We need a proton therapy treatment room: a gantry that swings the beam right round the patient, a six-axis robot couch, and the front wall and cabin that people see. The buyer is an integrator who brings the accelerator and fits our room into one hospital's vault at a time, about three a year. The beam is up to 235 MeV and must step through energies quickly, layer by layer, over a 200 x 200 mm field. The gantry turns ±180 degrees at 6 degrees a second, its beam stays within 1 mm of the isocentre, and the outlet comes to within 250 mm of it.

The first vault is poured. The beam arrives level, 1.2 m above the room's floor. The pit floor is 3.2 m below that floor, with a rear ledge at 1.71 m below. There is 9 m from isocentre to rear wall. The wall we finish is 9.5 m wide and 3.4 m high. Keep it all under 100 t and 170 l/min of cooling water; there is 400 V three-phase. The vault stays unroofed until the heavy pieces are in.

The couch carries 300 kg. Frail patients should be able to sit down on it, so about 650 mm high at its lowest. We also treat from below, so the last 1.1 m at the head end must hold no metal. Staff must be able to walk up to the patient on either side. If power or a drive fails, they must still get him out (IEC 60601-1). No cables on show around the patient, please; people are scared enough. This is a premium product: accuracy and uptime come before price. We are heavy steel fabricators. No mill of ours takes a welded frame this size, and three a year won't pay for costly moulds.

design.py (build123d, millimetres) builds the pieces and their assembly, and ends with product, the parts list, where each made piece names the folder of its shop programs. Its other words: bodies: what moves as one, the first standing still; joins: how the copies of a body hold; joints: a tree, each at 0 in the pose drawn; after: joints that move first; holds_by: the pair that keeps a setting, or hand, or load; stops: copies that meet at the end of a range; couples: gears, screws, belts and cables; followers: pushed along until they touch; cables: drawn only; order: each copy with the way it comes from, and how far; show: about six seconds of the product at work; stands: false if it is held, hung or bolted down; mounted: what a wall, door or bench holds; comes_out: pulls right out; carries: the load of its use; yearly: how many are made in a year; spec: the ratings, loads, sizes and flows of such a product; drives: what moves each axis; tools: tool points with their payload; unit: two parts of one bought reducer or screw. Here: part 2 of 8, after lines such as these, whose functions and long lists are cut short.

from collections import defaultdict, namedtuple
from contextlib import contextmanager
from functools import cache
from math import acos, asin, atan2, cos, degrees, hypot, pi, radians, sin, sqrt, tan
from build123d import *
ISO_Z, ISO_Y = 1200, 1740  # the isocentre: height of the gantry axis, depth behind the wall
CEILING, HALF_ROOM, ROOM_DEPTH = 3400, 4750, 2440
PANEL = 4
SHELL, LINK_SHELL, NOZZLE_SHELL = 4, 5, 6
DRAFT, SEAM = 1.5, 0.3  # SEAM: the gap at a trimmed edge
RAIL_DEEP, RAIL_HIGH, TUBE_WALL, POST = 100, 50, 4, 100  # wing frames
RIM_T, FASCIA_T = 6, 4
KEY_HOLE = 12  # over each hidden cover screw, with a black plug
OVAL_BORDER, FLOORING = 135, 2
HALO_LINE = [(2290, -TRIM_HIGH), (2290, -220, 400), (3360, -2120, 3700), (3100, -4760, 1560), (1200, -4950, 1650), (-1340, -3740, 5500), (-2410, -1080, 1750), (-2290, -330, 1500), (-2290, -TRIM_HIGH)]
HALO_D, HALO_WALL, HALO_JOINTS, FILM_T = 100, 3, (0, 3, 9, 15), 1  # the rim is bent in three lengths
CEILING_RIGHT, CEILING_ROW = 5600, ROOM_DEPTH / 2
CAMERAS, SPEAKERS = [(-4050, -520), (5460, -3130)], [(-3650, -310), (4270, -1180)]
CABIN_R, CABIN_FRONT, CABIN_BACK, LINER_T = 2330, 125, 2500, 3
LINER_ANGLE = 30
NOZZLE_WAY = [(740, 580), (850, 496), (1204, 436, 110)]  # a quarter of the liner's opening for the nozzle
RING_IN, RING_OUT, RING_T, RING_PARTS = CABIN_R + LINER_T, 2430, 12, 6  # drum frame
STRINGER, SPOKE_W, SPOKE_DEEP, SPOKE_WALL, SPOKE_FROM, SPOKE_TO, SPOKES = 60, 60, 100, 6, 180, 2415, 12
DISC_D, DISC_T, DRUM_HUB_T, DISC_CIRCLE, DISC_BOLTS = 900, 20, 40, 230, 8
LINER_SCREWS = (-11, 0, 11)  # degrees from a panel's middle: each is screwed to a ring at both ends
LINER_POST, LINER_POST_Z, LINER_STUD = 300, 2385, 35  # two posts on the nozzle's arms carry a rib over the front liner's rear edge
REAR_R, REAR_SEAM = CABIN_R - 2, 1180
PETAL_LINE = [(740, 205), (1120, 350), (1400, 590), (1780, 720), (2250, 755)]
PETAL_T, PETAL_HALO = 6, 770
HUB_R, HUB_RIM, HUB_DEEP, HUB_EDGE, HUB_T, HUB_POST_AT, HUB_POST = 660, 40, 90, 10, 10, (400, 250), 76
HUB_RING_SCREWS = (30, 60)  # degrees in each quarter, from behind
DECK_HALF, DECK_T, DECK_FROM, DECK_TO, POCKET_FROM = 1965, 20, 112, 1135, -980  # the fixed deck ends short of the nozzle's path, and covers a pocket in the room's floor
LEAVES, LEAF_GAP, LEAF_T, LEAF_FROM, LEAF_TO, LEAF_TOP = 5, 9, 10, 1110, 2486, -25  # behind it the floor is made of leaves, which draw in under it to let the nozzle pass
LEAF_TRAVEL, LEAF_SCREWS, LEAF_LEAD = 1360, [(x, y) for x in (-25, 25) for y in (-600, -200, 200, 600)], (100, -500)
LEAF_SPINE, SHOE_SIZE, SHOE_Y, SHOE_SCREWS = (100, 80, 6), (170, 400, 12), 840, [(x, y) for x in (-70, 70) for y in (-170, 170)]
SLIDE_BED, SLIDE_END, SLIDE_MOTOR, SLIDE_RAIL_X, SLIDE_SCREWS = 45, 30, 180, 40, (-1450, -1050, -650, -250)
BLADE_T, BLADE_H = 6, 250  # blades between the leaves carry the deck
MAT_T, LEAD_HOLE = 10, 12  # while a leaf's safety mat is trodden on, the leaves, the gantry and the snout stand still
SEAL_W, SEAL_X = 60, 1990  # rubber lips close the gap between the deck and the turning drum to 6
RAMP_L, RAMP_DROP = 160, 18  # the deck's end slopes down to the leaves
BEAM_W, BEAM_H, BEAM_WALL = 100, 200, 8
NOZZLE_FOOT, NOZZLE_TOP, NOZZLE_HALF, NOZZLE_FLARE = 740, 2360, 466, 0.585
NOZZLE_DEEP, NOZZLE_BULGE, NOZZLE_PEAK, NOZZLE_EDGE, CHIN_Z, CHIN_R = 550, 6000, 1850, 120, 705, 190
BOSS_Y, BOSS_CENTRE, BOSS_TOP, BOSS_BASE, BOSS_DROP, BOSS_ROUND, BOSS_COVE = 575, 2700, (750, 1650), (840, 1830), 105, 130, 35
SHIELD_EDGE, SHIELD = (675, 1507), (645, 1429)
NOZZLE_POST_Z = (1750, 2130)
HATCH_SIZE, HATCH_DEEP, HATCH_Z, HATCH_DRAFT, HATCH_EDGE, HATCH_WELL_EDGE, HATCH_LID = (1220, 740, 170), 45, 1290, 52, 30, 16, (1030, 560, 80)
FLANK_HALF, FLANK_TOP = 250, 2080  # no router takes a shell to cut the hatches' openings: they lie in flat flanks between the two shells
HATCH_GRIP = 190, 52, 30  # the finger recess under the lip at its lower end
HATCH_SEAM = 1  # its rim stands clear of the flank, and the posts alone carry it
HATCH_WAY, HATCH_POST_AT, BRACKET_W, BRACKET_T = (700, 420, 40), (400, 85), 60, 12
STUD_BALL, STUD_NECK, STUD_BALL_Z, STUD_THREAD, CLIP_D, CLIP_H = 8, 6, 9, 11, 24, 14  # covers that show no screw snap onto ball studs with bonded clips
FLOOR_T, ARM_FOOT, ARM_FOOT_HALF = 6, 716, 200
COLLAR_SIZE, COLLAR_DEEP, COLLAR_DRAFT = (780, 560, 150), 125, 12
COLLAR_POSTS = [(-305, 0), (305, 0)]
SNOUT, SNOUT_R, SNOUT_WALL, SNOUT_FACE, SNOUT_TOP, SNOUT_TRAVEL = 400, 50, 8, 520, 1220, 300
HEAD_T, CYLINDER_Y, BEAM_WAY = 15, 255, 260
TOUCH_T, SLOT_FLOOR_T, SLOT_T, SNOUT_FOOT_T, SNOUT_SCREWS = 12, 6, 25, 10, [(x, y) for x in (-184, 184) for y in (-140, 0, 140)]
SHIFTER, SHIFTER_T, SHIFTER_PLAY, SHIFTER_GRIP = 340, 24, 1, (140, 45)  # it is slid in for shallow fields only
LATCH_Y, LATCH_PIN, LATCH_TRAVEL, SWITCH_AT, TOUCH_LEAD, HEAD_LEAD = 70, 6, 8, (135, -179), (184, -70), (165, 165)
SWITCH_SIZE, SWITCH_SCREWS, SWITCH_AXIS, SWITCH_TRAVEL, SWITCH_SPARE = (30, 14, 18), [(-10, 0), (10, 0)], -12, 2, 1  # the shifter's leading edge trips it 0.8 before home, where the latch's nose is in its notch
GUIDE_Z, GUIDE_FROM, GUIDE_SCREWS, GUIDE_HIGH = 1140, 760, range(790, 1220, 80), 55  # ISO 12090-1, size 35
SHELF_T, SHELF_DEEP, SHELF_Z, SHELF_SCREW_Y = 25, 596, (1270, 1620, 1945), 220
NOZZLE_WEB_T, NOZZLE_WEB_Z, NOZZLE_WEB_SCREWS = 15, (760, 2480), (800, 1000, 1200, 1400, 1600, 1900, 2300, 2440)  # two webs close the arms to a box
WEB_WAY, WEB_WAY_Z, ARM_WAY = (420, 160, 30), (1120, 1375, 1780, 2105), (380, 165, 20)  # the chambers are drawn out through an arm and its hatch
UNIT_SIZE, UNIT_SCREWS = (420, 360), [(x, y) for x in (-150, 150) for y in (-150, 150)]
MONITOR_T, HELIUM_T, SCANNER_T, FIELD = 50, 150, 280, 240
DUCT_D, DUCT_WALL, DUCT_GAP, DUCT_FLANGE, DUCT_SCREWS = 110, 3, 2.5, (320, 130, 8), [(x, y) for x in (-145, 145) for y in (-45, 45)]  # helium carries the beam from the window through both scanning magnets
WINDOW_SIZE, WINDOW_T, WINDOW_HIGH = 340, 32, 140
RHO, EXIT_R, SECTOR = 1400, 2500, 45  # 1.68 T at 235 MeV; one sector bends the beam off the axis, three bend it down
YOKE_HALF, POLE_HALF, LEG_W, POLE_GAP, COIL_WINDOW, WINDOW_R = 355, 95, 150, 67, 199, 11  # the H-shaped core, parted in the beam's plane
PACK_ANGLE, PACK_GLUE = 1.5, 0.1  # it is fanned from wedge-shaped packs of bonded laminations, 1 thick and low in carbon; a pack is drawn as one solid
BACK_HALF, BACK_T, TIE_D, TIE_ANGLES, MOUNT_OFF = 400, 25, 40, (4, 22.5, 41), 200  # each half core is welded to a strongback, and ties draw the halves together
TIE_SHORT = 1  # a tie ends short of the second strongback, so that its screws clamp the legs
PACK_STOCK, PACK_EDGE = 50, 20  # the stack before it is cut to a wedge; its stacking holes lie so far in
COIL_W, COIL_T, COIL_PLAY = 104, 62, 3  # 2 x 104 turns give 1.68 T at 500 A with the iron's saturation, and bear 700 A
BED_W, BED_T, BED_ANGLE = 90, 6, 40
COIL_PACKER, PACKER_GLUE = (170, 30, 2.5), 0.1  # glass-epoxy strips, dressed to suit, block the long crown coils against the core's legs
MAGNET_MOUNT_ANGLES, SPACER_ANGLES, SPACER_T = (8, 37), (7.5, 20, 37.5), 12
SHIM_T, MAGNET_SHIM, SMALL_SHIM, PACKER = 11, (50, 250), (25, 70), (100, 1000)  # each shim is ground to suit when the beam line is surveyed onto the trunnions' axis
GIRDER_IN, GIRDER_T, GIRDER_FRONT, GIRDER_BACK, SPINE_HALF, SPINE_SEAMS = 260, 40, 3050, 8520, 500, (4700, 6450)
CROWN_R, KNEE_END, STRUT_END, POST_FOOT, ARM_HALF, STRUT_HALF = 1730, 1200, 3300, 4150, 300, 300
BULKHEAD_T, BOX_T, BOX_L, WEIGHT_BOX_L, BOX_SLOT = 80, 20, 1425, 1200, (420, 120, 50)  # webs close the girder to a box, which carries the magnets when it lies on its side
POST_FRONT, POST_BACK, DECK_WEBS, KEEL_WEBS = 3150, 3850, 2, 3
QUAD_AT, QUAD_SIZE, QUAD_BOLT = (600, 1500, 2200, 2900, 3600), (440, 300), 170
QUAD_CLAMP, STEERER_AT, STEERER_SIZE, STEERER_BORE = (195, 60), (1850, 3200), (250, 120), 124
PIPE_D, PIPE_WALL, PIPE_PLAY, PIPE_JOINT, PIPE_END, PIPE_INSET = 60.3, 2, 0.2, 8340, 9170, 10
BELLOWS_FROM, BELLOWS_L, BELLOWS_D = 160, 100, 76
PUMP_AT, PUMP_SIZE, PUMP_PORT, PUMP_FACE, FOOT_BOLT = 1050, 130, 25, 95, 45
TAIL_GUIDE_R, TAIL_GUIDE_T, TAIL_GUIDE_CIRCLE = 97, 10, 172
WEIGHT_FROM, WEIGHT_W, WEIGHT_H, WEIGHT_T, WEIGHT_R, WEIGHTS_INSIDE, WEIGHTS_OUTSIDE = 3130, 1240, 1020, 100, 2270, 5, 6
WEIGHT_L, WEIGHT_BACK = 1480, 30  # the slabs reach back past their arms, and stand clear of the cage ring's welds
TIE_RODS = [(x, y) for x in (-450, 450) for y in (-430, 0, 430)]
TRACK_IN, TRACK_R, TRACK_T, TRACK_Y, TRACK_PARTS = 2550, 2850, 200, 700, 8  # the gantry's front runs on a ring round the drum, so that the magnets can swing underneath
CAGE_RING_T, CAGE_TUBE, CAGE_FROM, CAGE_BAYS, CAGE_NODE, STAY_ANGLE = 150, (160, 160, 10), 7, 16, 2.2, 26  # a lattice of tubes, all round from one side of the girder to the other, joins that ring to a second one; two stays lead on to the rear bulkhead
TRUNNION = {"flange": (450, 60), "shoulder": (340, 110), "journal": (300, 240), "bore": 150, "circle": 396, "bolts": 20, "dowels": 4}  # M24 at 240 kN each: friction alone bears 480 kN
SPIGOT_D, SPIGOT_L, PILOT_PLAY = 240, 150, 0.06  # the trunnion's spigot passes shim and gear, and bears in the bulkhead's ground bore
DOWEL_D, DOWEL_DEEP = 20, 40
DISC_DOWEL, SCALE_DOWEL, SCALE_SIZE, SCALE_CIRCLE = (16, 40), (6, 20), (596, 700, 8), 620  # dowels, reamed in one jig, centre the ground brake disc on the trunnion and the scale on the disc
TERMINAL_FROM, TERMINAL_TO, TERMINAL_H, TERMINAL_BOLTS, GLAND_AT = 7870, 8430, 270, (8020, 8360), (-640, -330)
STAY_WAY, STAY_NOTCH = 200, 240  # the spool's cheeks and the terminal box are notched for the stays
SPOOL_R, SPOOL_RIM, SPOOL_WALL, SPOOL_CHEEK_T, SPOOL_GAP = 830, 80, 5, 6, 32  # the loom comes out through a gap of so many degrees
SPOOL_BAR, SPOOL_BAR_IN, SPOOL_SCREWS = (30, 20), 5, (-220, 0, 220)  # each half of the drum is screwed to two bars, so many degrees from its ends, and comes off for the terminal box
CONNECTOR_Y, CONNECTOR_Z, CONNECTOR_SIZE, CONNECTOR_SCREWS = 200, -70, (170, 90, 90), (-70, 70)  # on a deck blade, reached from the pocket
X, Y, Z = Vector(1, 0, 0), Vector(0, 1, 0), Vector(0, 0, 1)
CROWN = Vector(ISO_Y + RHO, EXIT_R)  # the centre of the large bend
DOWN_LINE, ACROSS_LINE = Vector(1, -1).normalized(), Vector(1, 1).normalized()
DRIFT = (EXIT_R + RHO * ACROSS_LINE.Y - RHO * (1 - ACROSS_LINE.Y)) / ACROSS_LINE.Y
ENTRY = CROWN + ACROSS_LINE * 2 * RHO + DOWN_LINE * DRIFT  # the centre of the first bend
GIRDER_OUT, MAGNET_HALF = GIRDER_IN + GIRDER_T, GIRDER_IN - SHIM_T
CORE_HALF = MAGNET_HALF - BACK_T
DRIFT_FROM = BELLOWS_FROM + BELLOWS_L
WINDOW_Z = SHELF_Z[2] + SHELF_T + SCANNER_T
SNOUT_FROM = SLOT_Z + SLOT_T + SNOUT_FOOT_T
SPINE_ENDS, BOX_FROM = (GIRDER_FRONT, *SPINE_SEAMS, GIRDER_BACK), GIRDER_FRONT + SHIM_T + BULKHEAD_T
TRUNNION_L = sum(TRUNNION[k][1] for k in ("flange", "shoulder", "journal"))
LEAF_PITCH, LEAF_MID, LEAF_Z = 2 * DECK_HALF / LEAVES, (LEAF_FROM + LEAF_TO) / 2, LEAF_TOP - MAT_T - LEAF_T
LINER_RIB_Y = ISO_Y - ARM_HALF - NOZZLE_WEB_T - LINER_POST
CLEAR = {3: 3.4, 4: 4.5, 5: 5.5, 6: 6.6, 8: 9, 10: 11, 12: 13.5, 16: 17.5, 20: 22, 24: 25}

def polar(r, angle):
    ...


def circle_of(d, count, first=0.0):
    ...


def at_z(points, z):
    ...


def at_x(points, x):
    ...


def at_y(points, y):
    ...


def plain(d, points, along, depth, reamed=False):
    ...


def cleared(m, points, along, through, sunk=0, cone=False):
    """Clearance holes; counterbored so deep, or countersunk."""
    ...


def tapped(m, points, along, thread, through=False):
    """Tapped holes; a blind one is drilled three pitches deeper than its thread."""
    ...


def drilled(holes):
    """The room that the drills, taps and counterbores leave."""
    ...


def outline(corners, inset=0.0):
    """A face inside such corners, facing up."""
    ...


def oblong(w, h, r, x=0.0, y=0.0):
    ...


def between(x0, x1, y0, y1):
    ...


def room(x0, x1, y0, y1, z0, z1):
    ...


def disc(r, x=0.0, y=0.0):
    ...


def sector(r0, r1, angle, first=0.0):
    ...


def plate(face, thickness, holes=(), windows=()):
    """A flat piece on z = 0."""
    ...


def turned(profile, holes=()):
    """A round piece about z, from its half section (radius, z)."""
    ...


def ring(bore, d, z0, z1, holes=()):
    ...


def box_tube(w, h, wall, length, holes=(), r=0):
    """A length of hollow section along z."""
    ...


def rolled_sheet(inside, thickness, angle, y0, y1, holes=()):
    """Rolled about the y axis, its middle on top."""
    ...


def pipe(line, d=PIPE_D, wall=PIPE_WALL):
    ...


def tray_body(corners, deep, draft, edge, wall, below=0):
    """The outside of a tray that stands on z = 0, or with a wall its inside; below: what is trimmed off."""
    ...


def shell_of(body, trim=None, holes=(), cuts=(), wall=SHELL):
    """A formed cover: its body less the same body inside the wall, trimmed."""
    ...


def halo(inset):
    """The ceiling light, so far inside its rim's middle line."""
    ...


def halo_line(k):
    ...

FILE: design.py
def make_ceiling_rim_front():
    return pipe(halo_line(1), HALO_D, HALO_WALL)


def make_ceiling_rim_left():
    return pipe(halo_line(2), HALO_D, HALO_WALL)


def ceiling_panel(x0, x1, row, rows=1):  # in sizes that the laser's table takes
    leads = [disc(10, *p) for p in CAMERAS + SPEAKERS]
    return plate(between(x0, x1, -CEILING_ROW * (row + rows), -CEILING_ROW * row), PANEL, windows=[halo(-HALO_D / 2 - SEAM), *leads])


def make_ceiling_right_a():
    return ceiling_panel(HALO_LINE[0][0], HALF_ROOM, 0)


def make_ceiling_right_b():
    return ceiling_panel(0, HALF_ROOM, 1)


def make_ceiling_right_c():
    return ceiling_panel(0, CEILING_RIGHT, 2)


def make_ceiling_right_d():
    return ceiling_panel(HALF_ROOM, CEILING_RIGHT, 0, 2)


def make_ceiling_left_a():
    return ceiling_panel(-HALF_ROOM, HALO_LINE[-1][0], 0)


def make_ceiling_left_b():
    return ceiling_panel(-HALF_ROOM, CEILING_ROW - HALF_ROOM, 1)


def make_ceiling_left_c():
    return ceiling_panel(CEILING_ROW - HALF_ROOM, 0, 1)


# ================================================================ Cabin
def liner_piece(angle=LINER_ANGLE, y0=CABIN_FRONT, y1=CABIN_BACK, turn=None, holes=()):
    """Rolled sheet about the y axis; turn: how far its middle lies from the nozzle, which cuts into it."""
    arc = Edge.make_three_point_arc(*at_y([polar(CABIN_R, 90 + s * (angle / 2 - 0.02)) for s in (1, 0, -1)], y0))
    face = Face.extrude(arc, Y * (y1 - y0))
    if turn is not None:
        way = outline([(i * x, ISO_Y + j * y, *r) for i, j in ((1, 1), (1, -1), (-1, -1), (-1, 1)) for x, y, *r in NOZZLE_WAY[::i * j]])
        face = (face - Solid.extrude(way, Z * 3000).rotate(Axis.Y, -turn)).face()
    with BuildPart() as part:
        thicken(face if face.normal_at().Z > 0 else -face, LINER_T)
        add(drilled(holes), mode=Mode.SUBTRACT)
    return part.part


RING_SCREWS = [s * LINER_ANGLE / 2 + a for s in (-1, 1) for a in LINER_SCREWS]
LINER_ROWS = CABIN_FRONT + RING_T / 2, LINER_RIB_Y - RING_T / 2, CABIN_BACK - 1.5 * RING_T


def liner_holes(angles, *rows):
    return [h for y in rows for out in at_y([polar(1, 90 + a) for a in angles], 0) for h in cleared(5, [out * CABIN_R + Y * y], out, LINER_T)]


LINER_HOLES, LINER_RIB_SCREWS, LINER_BACK_HOLES = (liner_holes(RING_SCREWS, y) for y in LINER_ROWS)
LINER_PANEL_HOLES = liner_holes(LINER_SCREWS, *LINER_ROWS[::2])
RING_HOLES = [h for out in at_z([polar(1, 180 / RING_PARTS + a) for a in RING_SCREWS], 0) for h in tapped(5, [out * RING_IN + Z * RING_T / 2], out, 12)]


def make_liner_panel():
    return liner_piece(holes=LINER_PANEL_HOLES)


def make_liner_right():
    return liner_piece(turn=1.5 * LINER_ANGLE, holes=LINER_PANEL_HOLES)


def make_liner_left():
    return mirror(make_liner_right(), Plane.YZ)


def make_liner_front():
    return liner_piece(2 * LINER_ANGLE, y1=ISO_Y, turn=0, holes=LINER_HOLES + LINER_RIB_SCREWS)


def make_liner_back():
    return liner_piece(2 * LINER_ANGLE, y0=ISO_Y, turn=0, holes=LINER_BACK_HOLES)


def drum_ring(holes=()):
    return plate(sector(RING_IN, RING_OUT, 360 / RING_PARTS), RING_T, holes)


def make_drum_ring():
    return drum_ring()


def make_tapped_drum_ring():
    return drum_ring(RING_HOLES)


LINER_POSTS, RIB_TURN = [(s * (GIRDER_IN + GIRDER_T / 2), LINER_POST_Z) for s in (-1, 1)], 90 - 180 / RING_PARTS
LINER_RIB_HOLES = RING_HOLES + cleared(12, [p.rotate(Axis.Z, -RIB_TURN) for p in at_z(LINER_POSTS, RING_T)], -Z, RING_T)


def make_liner_rib():
    return drum_ring(LINER_RIB_HOLES)


def make_drum_stringer():
    return box_tube(STRINGER, STRINGER, TUBE_WALL, CABIN_BACK - CABIN_FRONT - 3 * RING_T)


def make_drum_spoke():
    return box_tube(SPOKE_W, SPOKE_DEEP, SPOKE_WALL, SPOKE_TO - SPOKE_FROM)


DISC_AT = circle_of(DISC_CIRCLE, DISC_BOLTS)
TAIL_GUIDE_SCREWS = circle_of(TAIL_GUIDE_CIRCLE, 4, 45)
DRUM_HUB_HOLES = cleared(20, at_z(DISC_AT, DRUM_HUB_T), -Z, DRUM_HUB_T)
DISC_DOWELS, SCALE_SCREWS, SCALE_DOWELS = circle_of(DISC_CIRCLE, 2, 180 / DISC_BOLTS), circle_of(SCALE_CIRCLE, 6), circle_of(SCALE_CIRCLE, 2, 30)
DISC_DOWEL_HOLES, SCALE_DOWEL_HOLES = (plain(d, at_z(points, DISC_T), -Z, DISC_T + 4, reamed=True) for (d, _), points in ((DISC_DOWEL, DISC_DOWELS), (SCALE_DOWEL, SCALE_DOWELS)))
DISC_CLAMPS = circle_of(2 * DISC_CIRCLE, 4)  # holes that hold the brake disc while it is faced
DISC_HOLES = cleared(20, at_z(DISC_AT, DISC_T), -Z, DISC_T) + tapped(6, at_z(TAIL_GUIDE_SCREWS + SCALE_SCREWS, DISC_T), -Z, 14) + DISC_DOWEL_HOLES + SCALE_DOWEL_HOLES


def make_drum_hub():
    return plate(disc(DISC_D / 2), DRUM_HUB_T, DRUM_HUB_HOLES, [disc(TRUNNION["bore"] / 2)])


def make_brake_disc():
    return plate(disc(DISC_D / 2), DISC_T, DISC_HOLES + cleared(6, at_z(DISC_CLAMPS, DISC_T), -Z, DISC_T), [disc(TRUNNION["bore"] / 2)])


HUB_RING_AT = [polar(HUB_R - HUB_RIM / 2, 90 * k + a) for k in range(4) for a in HUB_RING_SCREWS]
HUB_RING_HOLES = tapped(8, at_z(HUB_RING_AT, -HUB_DEEP / 2), Z, 24)
REAR_HOLES = cleared(6, at_z([HUB_POST_AT], PANEL), -Z, PANEL) + cleared(8, at_z(HUB_RING_AT[:2], PANEL), -Z, PANEL)


def make_rear_wall_inner():
    return plate(disc(REAR_R) & between(0, 3000, 0, REAR_SEAM), PANEL, REAR_HOLES, [disc(SPOKE_FROM)])


def make_rear_wall_outer():
    return plate(disc(REAR_R) & between(0, 3000, REAR_SEAM, 3000), PANEL)


def make_petal():
    """A quarter of the light field: half a petal, and the halo round the hub."""
    (x0, y0), (x1, y1) = PETAL_LINE[0], PETAL_LINE[-1]
    corners = [(x1, y1), (2400, y1), (2400, 0), (x0 - 100, 0), (x0 - 100, y0), (x0, y0)]
    petal = Face(Wire([Edge.make_spline([Vector(p) for p in PETAL_LINE]), *(Edge.make_line(p, q) for p, q in zip(corners, corners[1:]))]))
    with BuildPart() as part:
        with BuildSketch():
            add(petal if petal.normal_at().Z > 0 else -petal)
            Circle(PETAL_HALO)
            Circle(HUB_R - HUB_RIM - 10, mode=Mode.SUBTRACT)
            add(sector(0, REAR_R - 6, 90), mode=Mode.INTERSECT)
            with Locations(HUB_RING_AT[:2]):
                Circle(CLEAR[8] / 2, mode=Mode.SUBTRACT)
        extrude(amount=PETAL_T)
    return part.part


def make_hub_ring():
    return turned(oblong(HUB_RIM, HUB_DEEP, HUB_EDGE, HUB_R - HUB_RIM / 2, 0), HUB_RING_HOLES)


HUB_POSTS = [(i * HUB_POST_AT[0], j * HUB_POST_AT[1]) for i in (1, -1) for j in (1, -1)]
HUB_HOLES = cleared(6, at_z(HUB_POSTS, HUB_T), -Z, HUB_T)


def make_hub_face():
    return plate(disc(HUB_R - HUB_RIM - 2), HUB_T, HUB_HOLES)


# ---------------------------------------------------------------- Moving floor: a slide's origin is the middle of its carriage's top, with the leaf shut
LEAF_LINE = oblong(LEAF_PITCH - LEAF_GAP, LEAF_TO - LEAF_FROM, 3)
LEAF_HOLES = cleared(8, at_z(LEAF_SCREWS, LEAF_T), -Z, LEAF_T, cone=True) + plain(LEAD_HOLE, at_z([LEAF_LEAD], LEAF_T), -Z, LEAF_T + 1)
LEAF_SPINE_FROM = SHOE_Y - SHOE_SIZE[1] / 2
LEAF_SPINE_HOLES = tapped(8, [(x, -LEAF_SPINE[1] / 2, LEAF_MID + y - LEAF_SPINE_FROM) for x, y in LEAF_SCREWS], Y, LEAF_SPINE[2], True)
SHOE_HOLES = cleared(8, at_z(SHOE_SCREWS, SHOE_SIZE[2]), -Z, SHOE_SIZE[2])
SLIDE_FROM, SLIDE_TO, SLIDE_HIGH = -SHOE_SIZE[1] / 2 - LEAF_TRAVEL - SLIDE_MOTOR, SHOE_SIZE[1] / 2 + SLIDE_END, GUIDE_HIGH + SLIDE_BED
BEAM_HOLES = tapped(8, [(0, -BEAM_H / 2, y - SLIDE_FROM) for y in SLIDE_SCREWS], Y, BEAM_WALL, True)
BLADE_HOLES = tapped(6, [(CONNECTOR_Y + y, CONNECTOR_Z, BLADE_T) for y in CONNECTOR_SCREWS], -Z, BLADE_T, True)


def deck_plate(start):
    """Its rear end is milled into a ramp."""
    side = [(start, 0), (DECK_TO, 0), (DECK_TO, DECK_T - RAMP_DROP), (DECK_TO - RAMP_L, DECK_T), (start, DECK_T)]
    with BuildPart() as part:
        extrude(Plane.YZ * outline(side), amount=LEAF_PITCH / 2 - SEAM, both=True)
    return part.part


def make_deck_plate():
    return deck_plate(POCKET_FROM)


def make_middle_deck_plate():
    return deck_plate(DECK_FROM)


def make_deck_blade():
    return plate(between(POCKET_FROM, DECK_TO, -DECK_T - BLADE_H, -DECK_T), BLADE_T, BLADE_HOLES)


def make_deck_side_seal():
    return plate(between(SEAL_X - SEAL_W, SEAL_X, CABIN_FRONT, DECK_TO - RAMP_L), FLOORING)


def make_ramp_seal():
    """It goes on down the ramp, and narrows as the drum closes in."""
    inside, long = SEAL_X - SEAL_W, hypot(RAMP_L, RAMP_DROP)
    foot = sqrt(SEAL_X**2 + ISO_Z**2 - (ISO_Z + RAMP_DROP) ** 2)
    return plate(outline([(inside, 0), (SEAL_X, 0), (foot, long), (inside, long)]), FLOORING)


def make_deck_beam():
    return box_tube(BEAM_W, BEAM_H, BEAM_WALL, SLIDE_TO - SLIDE_FROM, BEAM_HOLES)


def make_floor_leaf():
    return plate(outline(LEAF_LINE), LEAF_T, LEAF_HOLES)


def make_leaf_spine():
    return box_tube(*LEAF_SPINE, LEAF_TO - 40 - LEAF_SPINE_FROM, LEAF_SPINE_HOLES)


def make_leaf_shoe():
    return plate(outline(oblong(*SHOE_SIZE[:2], 8)), SHOE_SIZE[2], SHOE_HOLES)


# ================================================================ Nozzle
def nozzle_half(z):
    return NOZZLE_HALF + NOZZLE_FLARE * (z - NOZZLE_FOOT)


@cache
def nozzle_body(wall):
    """Half the nozzle, lying on its seam: y toward the source, the bulge and the shield's boss toward +z."""
    high = NOZZLE_TOP + 300
    sides = outline([(-nozzle_half(CHIN_Z), CHIN_Z, CHIN_R), (nozzle_half(CHIN_Z), CHIN_Z, CHIN_R), (nozzle_half(high), high), (-nozzle_half(high), high)], wall)
    tight = [wall * tan(atan2(BOSS_DROP, base - top) / 2) for top, base in zip(BOSS_TOP, BOSS_BASE)]
    with BuildPart() as part:
        extrude(sides, amount=NOZZLE_DEEP + 20, taper=DRAFT)
        with Locations(Location((0, NOZZLE_PEAK, NOZZLE_DEEP - NOZZLE_BULGE), (0, 90, 0))):
            Sphere(NOZZLE_BULGE - wall, mode=Mode.INTERSECT)
        fillet([e for e in part.edges() if e.center().Z > 1 and e.center().Y < high - 100], NOZZLE_EDGE - wall)
    with BuildPart() as boss:
        for z, size in ((BOSS_Y - 1.4 * BOSS_DROP, [top + 1.4 * (base - top) for top, base in zip(BOSS_TOP, BOSS_BASE)]), (BOSS_Y, BOSS_TOP)):
            with BuildSketch(Plane((0, BOSS_CENTRE, z - wall), x_dir=Y)):
                Ellipse(size[1] - tight[1], size[0] - tight[0])
        loft(ruled=True)
        fillet(boss.edges().group_by(Axis.Z)[-1], BOSS_ROUND - wall)
    with BuildPart() as body:
        add([shape & room(-2000, 2000, 0, NOZZLE_TOP + 150, 0, 1000) for shape in (part.part, boss.part)])
        fillet(body.faces().filter_by(GeomType.SPHERE).edges().sort_by(SortBy.LENGTH)[-1], BOSS_COVE + wall)
    return body.part


NOZZLE_POSTS = [(s * (GIRDER_IN + GIRDER_T / 2), z) for s in (-1, 1) for z in NOZZLE_POST_Z]
NOZZLE_HOLES = cleared(6, at_z(NOZZLE_POSTS, BOSS_Y), -Z, NOZZLE_SHELL)


def make_nozzle_shell():
    return shell_of(nozzle_body, room(-2000, 2000, 0, NOZZLE_TOP, FLANK_HALF + SEAM, 1000), NOZZLE_HOLES, wall=NOZZLE_SHELL)


def shield_outline(size):
    return Face(Wire([Edge.make_ellipse(size[1], size[0], Plane((0, BOSS_CENTRE, 0), x_dir=Y))])) & disc(CABIN_R - 3)


def make_shield_edge():
    return plate(shield_outline(SHIELD_EDGE), RIM_T, windows=[disc(11, *p) for p in NOZZLE_POSTS])


def make_shield():
    return plate(shield_outline(SHIELD), FASCIA_T, windows=[disc(KEY_HOLE / 2, *p) for p in NOZZLE_POSTS])


FLARE = atan2(NOZZLE_FLARE, 1)
UP_FLANK, OFF_FLANK = Vector(sin(FLARE), cos(FLARE)), Vector(cos(FLARE), -sin(FLARE))
FLANK_IN, HATCH_FLOOR = FLANK_HALF * tan(radians(DRAFT)), HATCH_DEEP - FASCIA_T - CLIP_H
HATCH_AT, HATCH_POST = Vector(nozzle_half(HATCH_Z), HATCH_Z) - OFF_FLANK * FLANK_IN, HATCH_FLOOR - SHELL
CHIN_ANGLE, CHIN_INSIDE = 90 - degrees(FLARE), round(CHIN_R - FLANK_IN - PANEL, 1)
CHIN_AT = Vector(nozzle_half(CHIN_Z) - CHIN_R * tan(radians(CHIN_ANGLE / 2)), CHIN_Z + CHIN_R)
HATCH_SCREWS = [(i * HATCH_POST_AT[0], j * HATCH_POST_AT[1]) for i in (-1, 1) for j in (-1, 1)]
FLANK_HOLES = cleared(6, at_z(HATCH_SCREWS, PANEL), -Z, PANEL)


def make_nozzle_flank():
    ends = (CHIN_AT - HATCH_AT).dot(UP_FLANK), round((FLANK_TOP - HATCH_AT.Y) / UP_FLANK.Y)
    return plate(between(*ends, -FLANK_HALF, FLANK_HALF), PANEL, FLANK_HOLES, [outline(oblong(*HATCH_WAY))])


def make_nozzle_chin():
    return rolled_sheet(CHIN_INSIDE, PANEL, CHIN_ANGLE, -FLANK_HALF, FLANK_HALF)


@cache
def hatch_body(wall):
    """A swelling of the housing's side, with a well for the lid and a finger recess."""
    wide, long, deep = HATCH_GRIP
    grip = tray_body(oblong(2 * long, wide, 30), deep + 10, 15, 10, -wall)
    well = tray_body(oblong(HATCH_LID[0] + 12, HATCH_LID[1] + 12, HATCH_LID[2] + 6), HATCH_DEEP - HATCH_FLOOR + 10, 20, 5, -wall)
    with BuildPart() as part:
        add(tray_body(oblong(*HATCH_SIZE), HATCH_DEEP, HATCH_DRAFT, HATCH_EDGE, wall, 10))
        add(well.moved(Location((0, 0, HATCH_DEEP + 10), (180, 0, 0))), mode=Mode.SUBTRACT)
        fillet(part.edges(Select.NEW), HATCH_WELL_EDGE - wall)
        add(grip.moved(Location((-HATCH_SIZE[0] / 2, 0, HATCH_DEEP + 10), (180, 0, 0))), mode=Mode.SUBTRACT)
        fillet(part.edges(Select.NEW), 9 - wall)
    return part.part


HATCH_HOLES = cleared(6, at_z(HATCH_SCREWS, HATCH_FLOOR), -Z, SHELL)


def make_side_hatch():
    return shell_of(hatch_body, room(-HATCH_SIZE[0], HATCH_SIZE[0], -HATCH_SIZE[1], HATCH_SIZE[1], HATCH_SEAM, 2 * HATCH_DEEP), HATCH_HOLES)


def make_hatch_lid():
    return plate(outline(oblong(*HATCH_LID)), FASCIA_T)


BRACKET_ENDS = [HATCH_AT + UP_FLANK * (s * HATCH_POST_AT[0]) - OFF_FLANK * PANEL for s in (-1, 1)]
BRACKET_HOLES = [tapped(6, [end + Z * BRACKET_T / 2], -OFF_FLANK, 14) for end in BRACKET_ENDS]


def hatch_bracket(k):
    """A strut from the nozzle's arm, which ends square to a hatch's post."""
    low, high = (BRACKET_ENDS[k] + UP_FLANK * (s * BRACKET_W / 2 / UP_FLANK.Y) for s in (-1, 1))
    return plate(outline([(GIRDER_OUT, low.Y), (low.X, low.Y), (high.X, high.Y), (GIRDER_OUT, high.Y)]), BRACKET_T, BRACKET_HOLES[k])


def make_lower_hatch_bracket():
    return hatch_bracket(0)


def make_upper_hatch_bracket():
    return hatch_bracket(1)


FLOOR_SCREWS = [(s * (GIRDER_IN + GIRDER_T / 2), y) for s in (-1, 1) for y in (-150, 150)]
NOZZLE_FLOOR_HOLES = cleared(8, at_z(FLOOR_SCREWS, 0), Z, FLOOR_T) + tapped(6, at_z(COLLAR_POSTS, 0), Z, FLOOR_T, True)
COLLAR_HOLES = cleared(6, at_z(COLLAR_POSTS, COLLAR_DEEP), -Z, SHELL)
SNOUT_WAY = oblong(SNOUT + 8, SNOUT + 8, SNOUT_R + 4)


def make_nozzle_floor():
    half = int(CHIN_AT.X - SEAM)
    return plate(between(-half, half, -FLANK_HALF, FLANK_HALF), FLOOR_T, NOZZLE_FLOOR_HOLES, [outline(SNOUT_WAY)])


@cache
def collar_body(wall):
    return tray_body(oblong(*COLLAR_SIZE), COLLAR_DEEP, COLLAR_DRAFT, 14, wall)


def make_nozzle_collar():
    return shell_of(collar_body, room(-1000, 1000, -1000, 1000, SEAM, 1000), COLLAR_HOLES, cuts=[Solid.extrude(outline(SNOUT_WAY), Z * 2 * COLLAR_DEEP)])


BLOCK_SCREWS = [(y, GUIDE_Z + z) for y in (-25, 25) for z in (-25, 25)]
SNOUT_HOLES = [h for s in (1, -1) for h in cleared(8, at_x([(y, z - SNOUT_FROM) for y, z in BLOCK_SCREWS], s * SNOUT / 2), X * -s, SNOUT_WALL)]
SNOUT_HEAD_HOLES = cleared(12, [(0, CYLINDER_Y, HEAD_T)], -Z, HEAD_T)
SNOUT_LINE = oblong(SNOUT, SNOUT, SNOUT_R)


def make_snout():
    return box_tube(SNOUT, SNOUT, SNOUT_WALL, SNOUT_TOP - SNOUT_FROM, SNOUT_HOLES, SNOUT_R)


def make_snout_head():
    half = SNOUT / 2
    corners = [(-half, -half, SNOUT_R), (half, -half, SNOUT_R), (half, half, SNOUT_R), (60, half, 20), (30, CYLINDER_Y + 30, 20), (-30, CYLINDER_Y + 30, 20), (-60, half, 20), (-half, half, SNOUT_R)]
    return plate(outline(corners), HEAD_T, SNOUT_HEAD_HOLES, [outline(oblong(BEAM_WAY, BEAM_WAY, 30)), disc(12, *HEAD_LEAD)])


def snout_holes(thickness):
    return cleared(6, at_z(SNOUT_SCREWS, thickness), -Z, thickness) + plain(8, at_z([TOUCH_LEAD], thickness), -Z, thickness + 1)


SLOT_HALF = SHIFTER / 2 + SHIFTER_PLAY
SLOT_FLOOR_HOLES = cleared(6, at_z(SNOUT_SCREWS, 0), Z, SLOT_FLOOR_T, cone=True) + snout_holes(SLOT_FLOOR_T)[-1:]  # floor and guide are clamped metal on metal, behind the bumper
SHIFTER_GUIDE_HOLES = snout_holes(SLOT_T) + tapped(12, [(-SNOUT / 2, LATCH_Y, SLOT_T / 2)], X, SNOUT / 2 - SLOT_HALF, True)

SNOUT_FOOT_HOLES = [h for m, points in ((6, SNOUT_SCREWS), (3, [(SWITCH_AT[0] + x, SWITCH_AT[1]) for x, _ in SWITCH_SCREWS])) for h in tapped(m, at_z(points, SNOUT_FOOT_T), -Z, SNOUT_FOOT_T, True)]
SNOUT_FOOT_HOLES += plain(8, at_z([TOUCH_LEAD, SWITCH_AT], SNOUT_FOOT_T), -Z, SNOUT_FOOT_T + 1)


def snout_frame(thickness, holes):
    return plate(outline(SNOUT_LINE), thickness, holes, [outline(oblong(BEAM_WAY, BEAM_WAY, 30))])


def make_snout_foot():
    return snout_frame(SNOUT_FOOT_T, SNOUT_FOOT_HOLES)


def make_shifter_floor():
    return snout_frame(SLOT_FLOOR_T, SLOT_FLOOR_HOLES)


def make_shifter_guide():
    slot, niche = oblong(2 * SLOT_HALF, SNOUT + SHIFTER, 4, 0, SNOUT / 2), oblong(SWITCH_SIZE[0] + 6, 2 * SWITCH_SIZE[1] + 4, 4, SWITCH_AT[0], SWITCH_AT[1] + SWITCH_SIZE[1] / 2)
    return plate(outline(SNOUT_LINE) - outline(slot) - outline(niche), SLOT_T, SHIFTER_GUIDE_HOLES)


def make_range_shifter():
    """Its bevelled corners push the latch aside, which drops into the notch when it is home."""
    half, (wide, long), mouth = SHIFTER / 2, SHIFTER_GRIP, SNOUT / 2
    right = [(half - 10, -half), (half, 25 - half), (half, mouth - 15, 5), (wide / 2, mouth, 5), (wide / 2, mouth + long, 15)]
    notch = between(-half - 1, LATCH_TRAVEL - half, LATCH_Y - LATCH_PIN / 2 - 0.3, LATCH_Y + LATCH_PIN / 2 + 0.3)
    return plate(outline(right + [(-x, *rest) for x, *rest in right[::-1]]) - notch, SHIFTER_T, windows=[outline(oblong(wide - 40, 26, 12, 0, mouth + 17))])


CYLINDER_SCREWS = [(x, CYLINDER_Y) for x in (-65, 65)]
SHELF_HOLES = cleared(10, at_z(UNIT_SCREWS, SHELF_T), -Z, SHELF_T) + tapped(6, at_z(DUCT_SCREWS, 0), Z, 14) + tapped(8, at_z(CYLINDER_SCREWS, SHELF_T), -Z, 16) + [h for s in (1, -1) for h in tapped(12, at_x([(y, SHELF_T / 2) for y in (-SHELF_SCREW_Y, SHELF_SCREW_Y)], s * MAGNET_HALF), X * -s, 24)]


def make_nozzle_shelf():
    notch = outline(oblong(84, 300, 30, 0, CYLINDER_Y + 108))
    return plate(between(-MAGNET_HALF, MAGNET_HALF, -SHELF_DEEP / 2, SHELF_DEEP / 2) - notch, SHELF_T, SHELF_HOLES, [outline(oblong(FIELD, FIELD, 25))])


NOZZLE_WEB_HOLES = cleared(12, at_z([(s * (GIRDER_IN + GIRDER_T / 2), z) for s in (-1, 1) for z in NOZZLE_WEB_SCREWS], NOZZLE_WEB_T), -Z, NOZZLE_WEB_T) + cleared(10, at_z(NOZZLE_POSTS, NOZZLE_WEB_T), -Z, NOZZLE_WEB_T)
LINER_POST_HOLES = cleared(12, at_z(LINER_POSTS, NOZZLE_WEB_T), -Z, NOZZLE_WEB_T)


def make_nozzle_web():
    return plate(between(-GIRDER_OUT, GIRDER_OUT, *NOZZLE_WEB_Z), NOZZLE_WEB_T, NOZZLE_WEB_HOLES + LINER_POST_HOLES, [outline(oblong(*WEB_WAY, 0, z)) for z in WEB_WAY_Z])


RAIL_BED_T = GIRDER_IN - SNOUT / 2 - GUIDE_HIGH  # ground to suit, so that the two rails run parallel
RAIL_BED_HOLES = cleared(8, [(0, z, RAIL_BED_T) for z in GUIDE_SCREWS], -Z, RAIL_BED_T)


def make_rail_bed():
    return plate(between(-20, 20, GUIDE_FROM, SNOUT_TOP), RAIL_BED_T, RAIL_BED_HOLES)


# ================================================================ Gantry
def on_line(along, across):
    """A place beside the slanting beam line: along it from the large bend, and across it from that bend's centre."""
    return tuple(CROWN + DOWN_LINE * along + ACROSS_LINE * across)[:2]


def line_foot(across):
    """Where a line along the slanting beam meets the spine's upper edge."""
    return on_line((on_line(0, across)[1] - SPINE_HALF) / ACROSS_LINE.Y, across)


def magnet_bolts(radii, angles):
    return [polar(r, a) for r in radii for a in angles]


MOUNT_R, TIE_R = ((RHO - off, RHO + off) for off in (MOUNT_OFF, (YOKE_HALF + BACK_HALF) / 2))
SECTORS = [(CROWN, SECTOR * k) for k in (1, 2, 3)] + [(ENTRY, 270 - SECTOR)]
Mount = namedtuple("Mount", "at way")  # a bolt through the girder's side, and the way that its shim is drawn out
DIPOLE_MOUNTS = [Mount(centre + Vector(polar(r, first + a)), Vector(polar(s, first + a))) for centre, first in SECTORS for s, r in zip((-1, 1), MOUNT_R) for a in MAGNET_MOUNT_ANGLES]
QUAD_MOUNTS, FOOT_MOUNTS = ([Mount(Vector(on_line(s, RHO + side * off)), ACROSS_LINE * side) for s in places for side in (-1, 1)] for places, off in ((QUAD_AT, QUAD_BOLT), ((PUMP_AT, *STEERER_AT), FOOT_BOLT)))
SHELF_MOUNTS = [Mount(Vector(ISO_Y + s * SHELF_SCREW_Y, z + SHELF_T / 2), X * s) for z in SHELF_Z for s in (-1, 1)]
WEIGHT_AT = WEIGHT_FROM + WEIGHT_W / 2, -WEIGHT_R
ROD_AT = [(WEIGHT_AT[0] + x, WEIGHT_AT[1] + y) for x, y in TIE_RODS]


def girder_holes(points, m=20):
    return cleared(m, at_z(points, GIRDER_T), -Z, GIRDER_T)


def mount_holes(mounts, m=20):
    return girder_holes([(mount.at.X, mount.at.Y) for mount in mounts], m)


CROWN_HOLES = girder_holes(magnet_bolts(MOUNT_R, MAGNET_MOUNT_ANGLES))
KNEE_HOLES, STRUT_HOLES, STRUT_FOOT_HOLES = mount_holes(QUAD_MOUNTS[:2]) + mount_holes(FOOT_MOUNTS[:2], 10), mount_holes(QUAD_MOUNTS[2:8]) + mount_holes(FOOT_MOUNTS[2:], 10), mount_holes(QUAD_MOUNTS[8:])
SPINE_REAR_HOLES = mount_holes(DIPOLE_MOUNTS[-4:]) + tapped(10, [(y, SPINE_HALF, GIRDER_T / 2) for y in TERMINAL_BOLTS], -Y, 24)
WEIGHT_ARM_HOLES = girder_holes(ROD_AT, 24)
NOZZLE_ARM_HOLES = (mount_holes(SHELF_MOUNTS, 12) + girder_holes([(ISO_Y, z) for z in GUIDE_SCREWS], 8) + tapped(8, [(ISO_Y + y, ARM_FOOT, GIRDER_T / 2) for y in (-150, 150)], Y, 18)
                    + [h for s in (1, -1) for m, places in ((10, NOZZLE_POST_Z), (12, (*NOZZLE_WEB_SCREWS, LINER_POST_Z))) for h in tapped(m, [(ISO_Y + s * ARM_HALF, z, GIRDER_T / 2) for z in places], X * -s, 2 * m)])


def make_crown_plate():
    window = outline([(*polar(400, SECTOR / 2), 40), (*polar(960, 9), 60), (*polar(960, SECTOR - 9), 60)])
    return plate(sector(0, CROWN_R, SECTOR), GIRDER_T, CROWN_HOLES, [window])


def make_knee_plate():
    window = outline([(*on_line(s, a), 120) for s, a in ((250, 250), (KNEE_END - 250, 250), (KNEE_END - 250, 800), (250, 800))])
    return plate(outline([on_line(0, 0), on_line(KNEE_END, 0), on_line(KNEE_END, RHO + STRUT_HALF), on_line(0, CROWN_R)]), GIRDER_T, KNEE_HOLES, [window])


def make_strut_plate():
    return plate(outline([on_line(s, RHO + side * STRUT_HALF) for s, side in ((KNEE_END, -1), (STRUT_END, -1), (STRUT_END, 1), (KNEE_END, 1))]), GIRDER_T, STRUT_HOLES)


def make_strut_foot():
    return plate(outline([on_line(STRUT_END, RHO - STRUT_HALF), line_foot(RHO - STRUT_HALF), line_foot(RHO + STRUT_HALF), on_line(STRUT_END, RHO + STRUT_HALF)]), GIRDER_T, STRUT_FOOT_HOLES)


def make_girder_post():
    return plate(outline([on_line(0, 0), (GIRDER_FRONT, SPINE_HALF), (POST_FOOT, SPINE_HALF), on_line(KNEE_END, 0)]), GIRDER_T, windows=[outline(oblong(300, 700, 140, (POST_FRONT + POST_BACK) / 2, 1150))])


def make_spine_front():
    return plate(between(*SPINE_ENDS[:2], -SPINE_HALF, SPINE_HALF), GIRDER_T, windows=[outline(oblong(700, 440, 200, 4150, 0))])


def make_spine_middle():
    return plate(between(*SPINE_SEAMS, -SPINE_HALF, SPINE_HALF), GIRDER_T)


def make_spine_rear():
    return plate(between(*SPINE_ENDS[2:], -SPINE_HALF, SPINE_HALF), GIRDER_T, SPINE_REAR_HOLES)


def make_weight_arm():
    return plate(between(WEIGHT_FROM, WEIGHT_FROM + WEIGHT_W, -WEIGHT_R - WEIGHT_H / 2, -SPINE_HALF), GIRDER_T, WEIGHT_ARM_HOLES, [outline(oblong(600, 500, 200, WEIGHT_AT[0], -980))])


def make_nozzle_arm():
    edge = [(ARM_FOOT_HALF, ARM_FOOT), (ARM_HALF, NOZZLE_FOOT), (ARM_HALF, EXIT_R)]
    corners = [(ISO_Y + y, z) for y, z in edge] + [(ISO_Y - y, z) for y, z in edge[::-1]]
    return plate(outline(corners), GIRDER_T, NOZZLE_ARM_HOLES, [outline(oblong(*ARM_WAY, ISO_Y, WEB_WAY_Z[1]))])


WEIGHT_HOLES = cleared(24, at_z(TIE_RODS, WEIGHT_T), -Z, WEIGHT_T)


def make_counterweight():
    return plate(outline(oblong(WEIGHT_L, WEIGHT_H, 60, (WEIGHT_L - WEIGHT_W) / 2 + WEIGHT_BACK)), WEIGHT_T, WEIGHT_HOLES)


PACKER_T = GIRDER_IN - WEIGHTS_INSIDE * WEIGHT_T / 2  # cut from the plate that fills what the weights leave
PACKER_HOLES = cleared(24, at_z([(0, y) for x, y in TIE_RODS if x > 0], PACKER_T), -Z, PACKER_T)


def make_weight_packer():
    return plate(outline(oblong(*PACKER, 10)), PACKER_T, PACKER_HOLES)


def shim(size, m):
    """A tab with a bolt's hole in its round end."""
    wide, long = size
    return plate(outline(oblong(long, wide, wide / 2 - 1, (long - wide) / 2)), SHIM_T, windows=[disc(CLEAR[m] / 2)])


def make_magnet_shim():
    return shim(MAGNET_SHIM, 20)


def make_small_shim():
    return shim(SMALL_SHIM, 12)


FLANGE_PLACES = circle_of(TRUNNION["circle"], TRUNNION["bolts"] + TRUNNION["dowels"])
DOWELS_AT = FLANGE_PLACES[::len(FLANGE_PLACES) // TRUNNION["dowels"]]
TRUNNION_AT = [p for p in FLANGE_PLACES if p not in DOWELS_AT]


def dowel_holes(through):
    return plain(DOWEL_D, at_z(DOWELS_AT, through), -Z, through + 4, reamed=True)


BULKHEAD_HOLES = tapped(24, at_z(TRUNNION_AT, BULKHEAD_T), -Z, 55) + dowel_holes(BULKHEAD_T)


def make_bulkhead(bore=SPIGOT_D):
    return plate(between(-GIRDER_IN, GIRDER_IN, -SPINE_HALF, SPINE_HALF), BULKHEAD_T, BULKHEAD_HOLES, [disc(bore / 2)])


def make_trunnion_shim():  # no mill takes the welded girder to face the seats: each shim is ground to the wedge that brings its journal in line
    return plate(disc(TRUNNION["flange"][0] / 2), SHIM_T, windows=[disc(SPIGOT_D / 2 + 4)] + [disc(CLEAR[24] / 2 + 0.5, *p) for p in FLANGE_PLACES])


def box_web(length):
    return plate(between(-GIRDER_IN, GIRDER_IN, 0, length), BOX_T, windows=[outline(oblong(*BOX_SLOT, 0, length / 2))])


def make_girder_web():
    return box_web(BOX_L)


def make_weight_web():
    return box_web(WEIGHT_BOX_L)


TIES_AT = magnet_bolts(TIE_R, TIE_ANGLES)
STRONGBACK_HOLES = cleared(16, at_z(TIES_AT, BACK_T), -Z, BACK_T, cone=True) + tapped(20, at_z(magnet_bolts(MOUNT_R, MAGNET_MOUNT_ANGLES), BACK_T), -Z, BACK_T, True)
TIE_ENDS = -CORE_HALF, CORE_HALF - TIE_SHORT
TIE_HOLES = [h for z, inward in zip(TIE_ENDS, (Z, -Z)) for h in tapped(16, [(0, 0, z)], inward, 36)]
PACK_LINE = [(-YOKE_HALF, 0), (YOKE_HALF, 0), (YOKE_HALF, CORE_HALF), (-YOKE_HALF, CORE_HALF)]
PACK_WINDOWS = {"the gap": oblong(2 * POLE_HALF + 4 * WINDOW_R, POLE_GAP, WINDOW_R),
                **{f"the {name} window": oblong(YOKE_HALF - LEG_W - POLE_HALF, COIL_WINDOW / 2 + 20, WINDOW_R, s * (YOKE_HALF - LEG_W + POLE_HALF) / 2, COIL_WINDOW / 4 - 10) for name, s in (("inner", -1), ("outer", 1))}}
PACK_HOLES = cleared(6, at_z([(s * (YOKE_HALF - PACK_EDGE), y) for s in (-1, 1) for y in (PACK_EDGE, CORE_HALF - PACK_EDGE)], 0), Z, PACK_STOCK)


def make_dipole_yoke():
    """One pack of a half core: x runs outward from the beam, y from the beam's plane."""
    with BuildPart() as part:
        add(plate(outline(PACK_LINE), PACK_STOCK, PACK_HOLES, windows=[outline(corners) for corners in PACK_WINDOWS.values()]))
        split(bisect_by=Plane((-RHO, 0, -PACK_GLUE), z_dir=Z.rotate(Axis.Y, -PACK_ANGLE)), keep=Keep.BOTTOM)
    return part.part


def make_dipole_strongback():
    return plate(sector(RHO - BACK_HALF, RHO + BACK_HALF, SECTOR - 0.2, 0.1), BACK_T, STRONGBACK_HOLES)


def make_dipole_tie():
    return ring(0, TIE_D, *TIE_ENDS, TIE_HOLES)


def coil_bed(side):
    middle = RHO + side * (POLE_HALF + COIL_PLAY + COIL_W / 2)
    return plate(sector(middle - BED_W / 2, middle + BED_W / 2, BED_ANGLE, (SECTOR - BED_ANGLE) / 2), BED_T)


def make_inner_coil_bed():
    return coil_bed(-1)


def make_outer_coil_bed():
    return coil_bed(1)


def make_coil_spacer():
    """A pair of these cradles the vacuum chamber and presses both coils onto their yokes."""
    top = [(10, POLE_GAP / 2 - 0.5), (POLE_HALF + 2, POLE_GAP / 2 - 0.5), (POLE_HALF + COIL_PLAY, POLE_GAP / 2), (YOKE_HALF - LEG_W - COIL_PLAY, POLE_GAP / 2)]
    return plate(outline(top + [(x, -y) for x, y in top[::-1]]) - disc(PIPE_D / 2 + PIPE_PLAY), SPACER_T)


def make_coil_packer():
    """It lies across a spacer's end, between both coils and the leg."""
    long, wide, thick = COIL_PACKER
    return plate(between(-long / 2, long / 2, -wide / 2, wide / 2), thick)


def bend_line(start, centre, first, angle, end):
    a, b, c = (centre + Vector(polar(RHO, first + angle * k / 2)) for k in range(3))
    return [Edge.make_line(start, a), Edge.make_three_point_arc(a, b, c), Edge.make_line(c, end)]


def entry_line():
    return bend_line((PIPE_JOINT - PIPE_INSET, 0), ENTRY, 270, -SECTOR, on_line(DRIFT - BELLOWS_FROM + PIPE_INSET, RHO))


def crown_line():
    return bend_line(on_line(BELLOWS_FROM - PIPE_INSET, RHO), CROWN, SECTOR, 3 * SECTOR, (ISO_Y, WINDOW_Z + WINDOW_HIGH + PIPE_INSET))


def make_entry_chamber():
    return pipe(entry_line())


def make_crown_chamber():
    return pipe(crown_line())


DRIFT_HOLES = plain(PUMP_PORT, [(PIPE_D / 2, 0, PUMP_AT - DRIFT_FROM)], -X, 10)


def make_drift_tube():
    return ring(PIPE_D - 2 * PIPE_WALL, PIPE_D, PIPE_INSET, DRIFT - 2 * DRIFT_FROM - PIPE_INSET, DRIFT_HOLES)


def make_tail_tube():
    return ring(PIPE_D - 2 * PIPE_WALL, PIPE_D, PIPE_INSET, PIPE_END - PIPE_JOINT - PIPE_INSET)


TAIL_GUIDE_HOLES = cleared(6, at_z([p for p in TAIL_GUIDE_SCREWS if p[0] > 0], TAIL_GUIDE_T), -Z, TAIL_GUIDE_T)


def make_tail_guide():
    return plate((disc(TAIL_GUIDE_R) - disc(PIPE_D / 2 + PIPE_PLAY)) & between(SEAM, 200, -200, 200), TAIL_GUIDE_T, TAIL_GUIDE_HOLES)


# The loom winds onto a spool round the spine, well off the beam
SPOOL_FROM, SPOOL_TO, SPOOL_ANGLE = TERMINAL_FROM - 6, TERMINAL_TO + 6, 180 - SPOOL_GAP / 2
SPOOL_Y, SPOOL_W, SPOOL_BARS = (SPOOL_FROM + SPOOL_TO) / 2, SPOOL_TO - SPOOL_FROM, at_y([polar(1, 90 + s * (SPOOL_ANGLE / 2 - SPOOL_BAR_IN)) for s in (-1, 1)], 0)
SPOOL_HOLES = [h for out in SPOOL_BARS for h in cleared(6, [out * SPOOL_R + Y * (SPOOL_Y + y) for y in SPOOL_SCREWS], -out, SPOOL_WALL, cone=True)]
SPOOL_BAR_HOLES = tapped(6, [(0, y, SPOOL_BAR[1] / 2) for y in SPOOL_SCREWS], -Z, SPOOL_BAR[1], True)


def make_spool_cheek():
    clear, window = SPINE_HALF + TERMINAL_H, GIRDER_OUT + 220
    return plate(sector(0, SPOOL_R + SPOOL_RIM, 180, -90) - between(-1, GIRDER_OUT, -clear, clear), SPOOL_CHEEK_T,
                 windows=[outline(oblong(260, 640, 110, window)), between(0, window, -STAY_WAY / 2, STAY_WAY / 2)])


def make_spool_bar():
    with BuildPart() as part:
        Box(SPOOL_BAR[0], SPOOL_W, SPOOL_BAR[1])
        add(drilled(SPOOL_BAR_HOLES), mode=Mode.SUBTRACT)
    return part.part


def make_spool_drum():
    return rolled_sheet(SPOOL_R - SPOOL_WALL, SPOOL_WALL, SPOOL_ANGLE, SPOOL_FROM + 1, SPOOL_TO - 1, SPOOL_HOLES)


# ---------------------------------------------------------------- Cage
TRACK_ANGLE, CAGE_R, CAGE_STEP = 360 / TRACK_PARTS, (TRACK_IN + TRACK_R) / 2, (360 - 2 * CAGE_FROM) / CAGE_BAYS
CAGE_ENDS = WEIGHT_FROM - CAGE_RING_T, TRACK_Y + TRACK_T / 2
CAGE_CHORD = 2 * CAGE_R * sin(radians(CAGE_STEP / 2 - CAGE_NODE))
CAGE_TUBE_L, CAGE_MITRE = hypot(CAGE_CHORD, CAGE_ENDS[0] - CAGE_ENDS[1]), degrees(atan2(CAGE_CHORD, CAGE_ENDS[0] - CAGE_ENDS[1]))
STAY_L, STAY_MITRES = (CAGE_R - GIRDER_OUT) / sin(radians(STAY_ANGLE)), (STAY_ANGLE - 90, STAY_ANGLE)


def make_track_ring():  # a portable grinder trues the welded ring on its own bearing, which isn't programmed
    return plate(sector(TRACK_IN, TRACK_R, TRACK_ANGLE), TRACK_T)


def make_cage_ring():
    return plate(sector(TRACK_IN, TRACK_R, TRACK_ANGLE), CAGE_RING_T)


def make_cage_ring_end():
    return plate(sector(TRACK_IN, TRACK_R, TRACK_ANGLE, 90 - TRACK_ANGLE) & between(GIRDER_OUT, TRACK_R, 0, TRACK_R), CAGE_RING_T)


def mitred_tube(length, mitres):
    with BuildPart() as part:
        add(box_tube(*CAGE_TUBE, 2 * length).moved(Pos(0, 0, -length / 2)))
        for z, mitre, keep in zip((0, length), mitres, (Keep.TOP, Keep.BOTTOM)):
            split(bisect_by=Plane((0, 0, z), z_dir=Z.rotate(Axis.Y, -mitre)), keep=keep)
    return part.part


def make_cage_tube():
    return mitred_tube(CAGE_TUBE_L, (CAGE_MITRE, CAGE_MITRE))


def make_cage_stay():
    return mitred_tube(STAY_L, STAY_MITRES)


def make_cage_spoke():
    return box_tube(*CAGE_TUBE, TRACK_R - 10 - GIRDER_OUT)


# ---------------------------------------------------------------- Trunnions, gears and pedestals
TRUNNION_HOLES = cleared(24, at_z(TRUNNION_AT, TRUNNION["flange"][1]), -Z, TRUNNION["flange"][1]) + tapped(20, at_z(DISC_AT, TRUNNION_L), -Z, 36) + dowel_holes(TRUNNION["flange"][1])
TRUNNION_HOLES += plain(DISC_DOWEL[0], at_z(DISC_DOWELS, TRUNNION_L), -Z, DISC_DOWEL[1] - DISC_T + 4, reamed=True)


def trunnion_profile():
    (flange, a), (shoulder, b), (journal, _), bore = (TRUNNION[k] for k in ("flange", "shoulder", "journal", "bore"))
    seat, spigot = journal / 2 - 0.01, (SPIGOT_D - PILOT_PLAY) / 2
    return [(bore / 2, -SPIGOT_L), (spigot - 2, -SPIGOT_L), (spigot, 4 - SPIGOT_L), (spigot, 0), (flange / 2 - 2, 0), (flange / 2, 2), (flange / 2, a), (shoulder / 2, a), (shoulder / 2, a + b), (seat, a + b), (seat, TRUNNION_L - 3), (seat - 3, TRUNNION_L), (bore / 2, TRUNNION_L)]


def make_trunnion():
    return turned(trunnion_profile(), TRUNNION_HOLES)
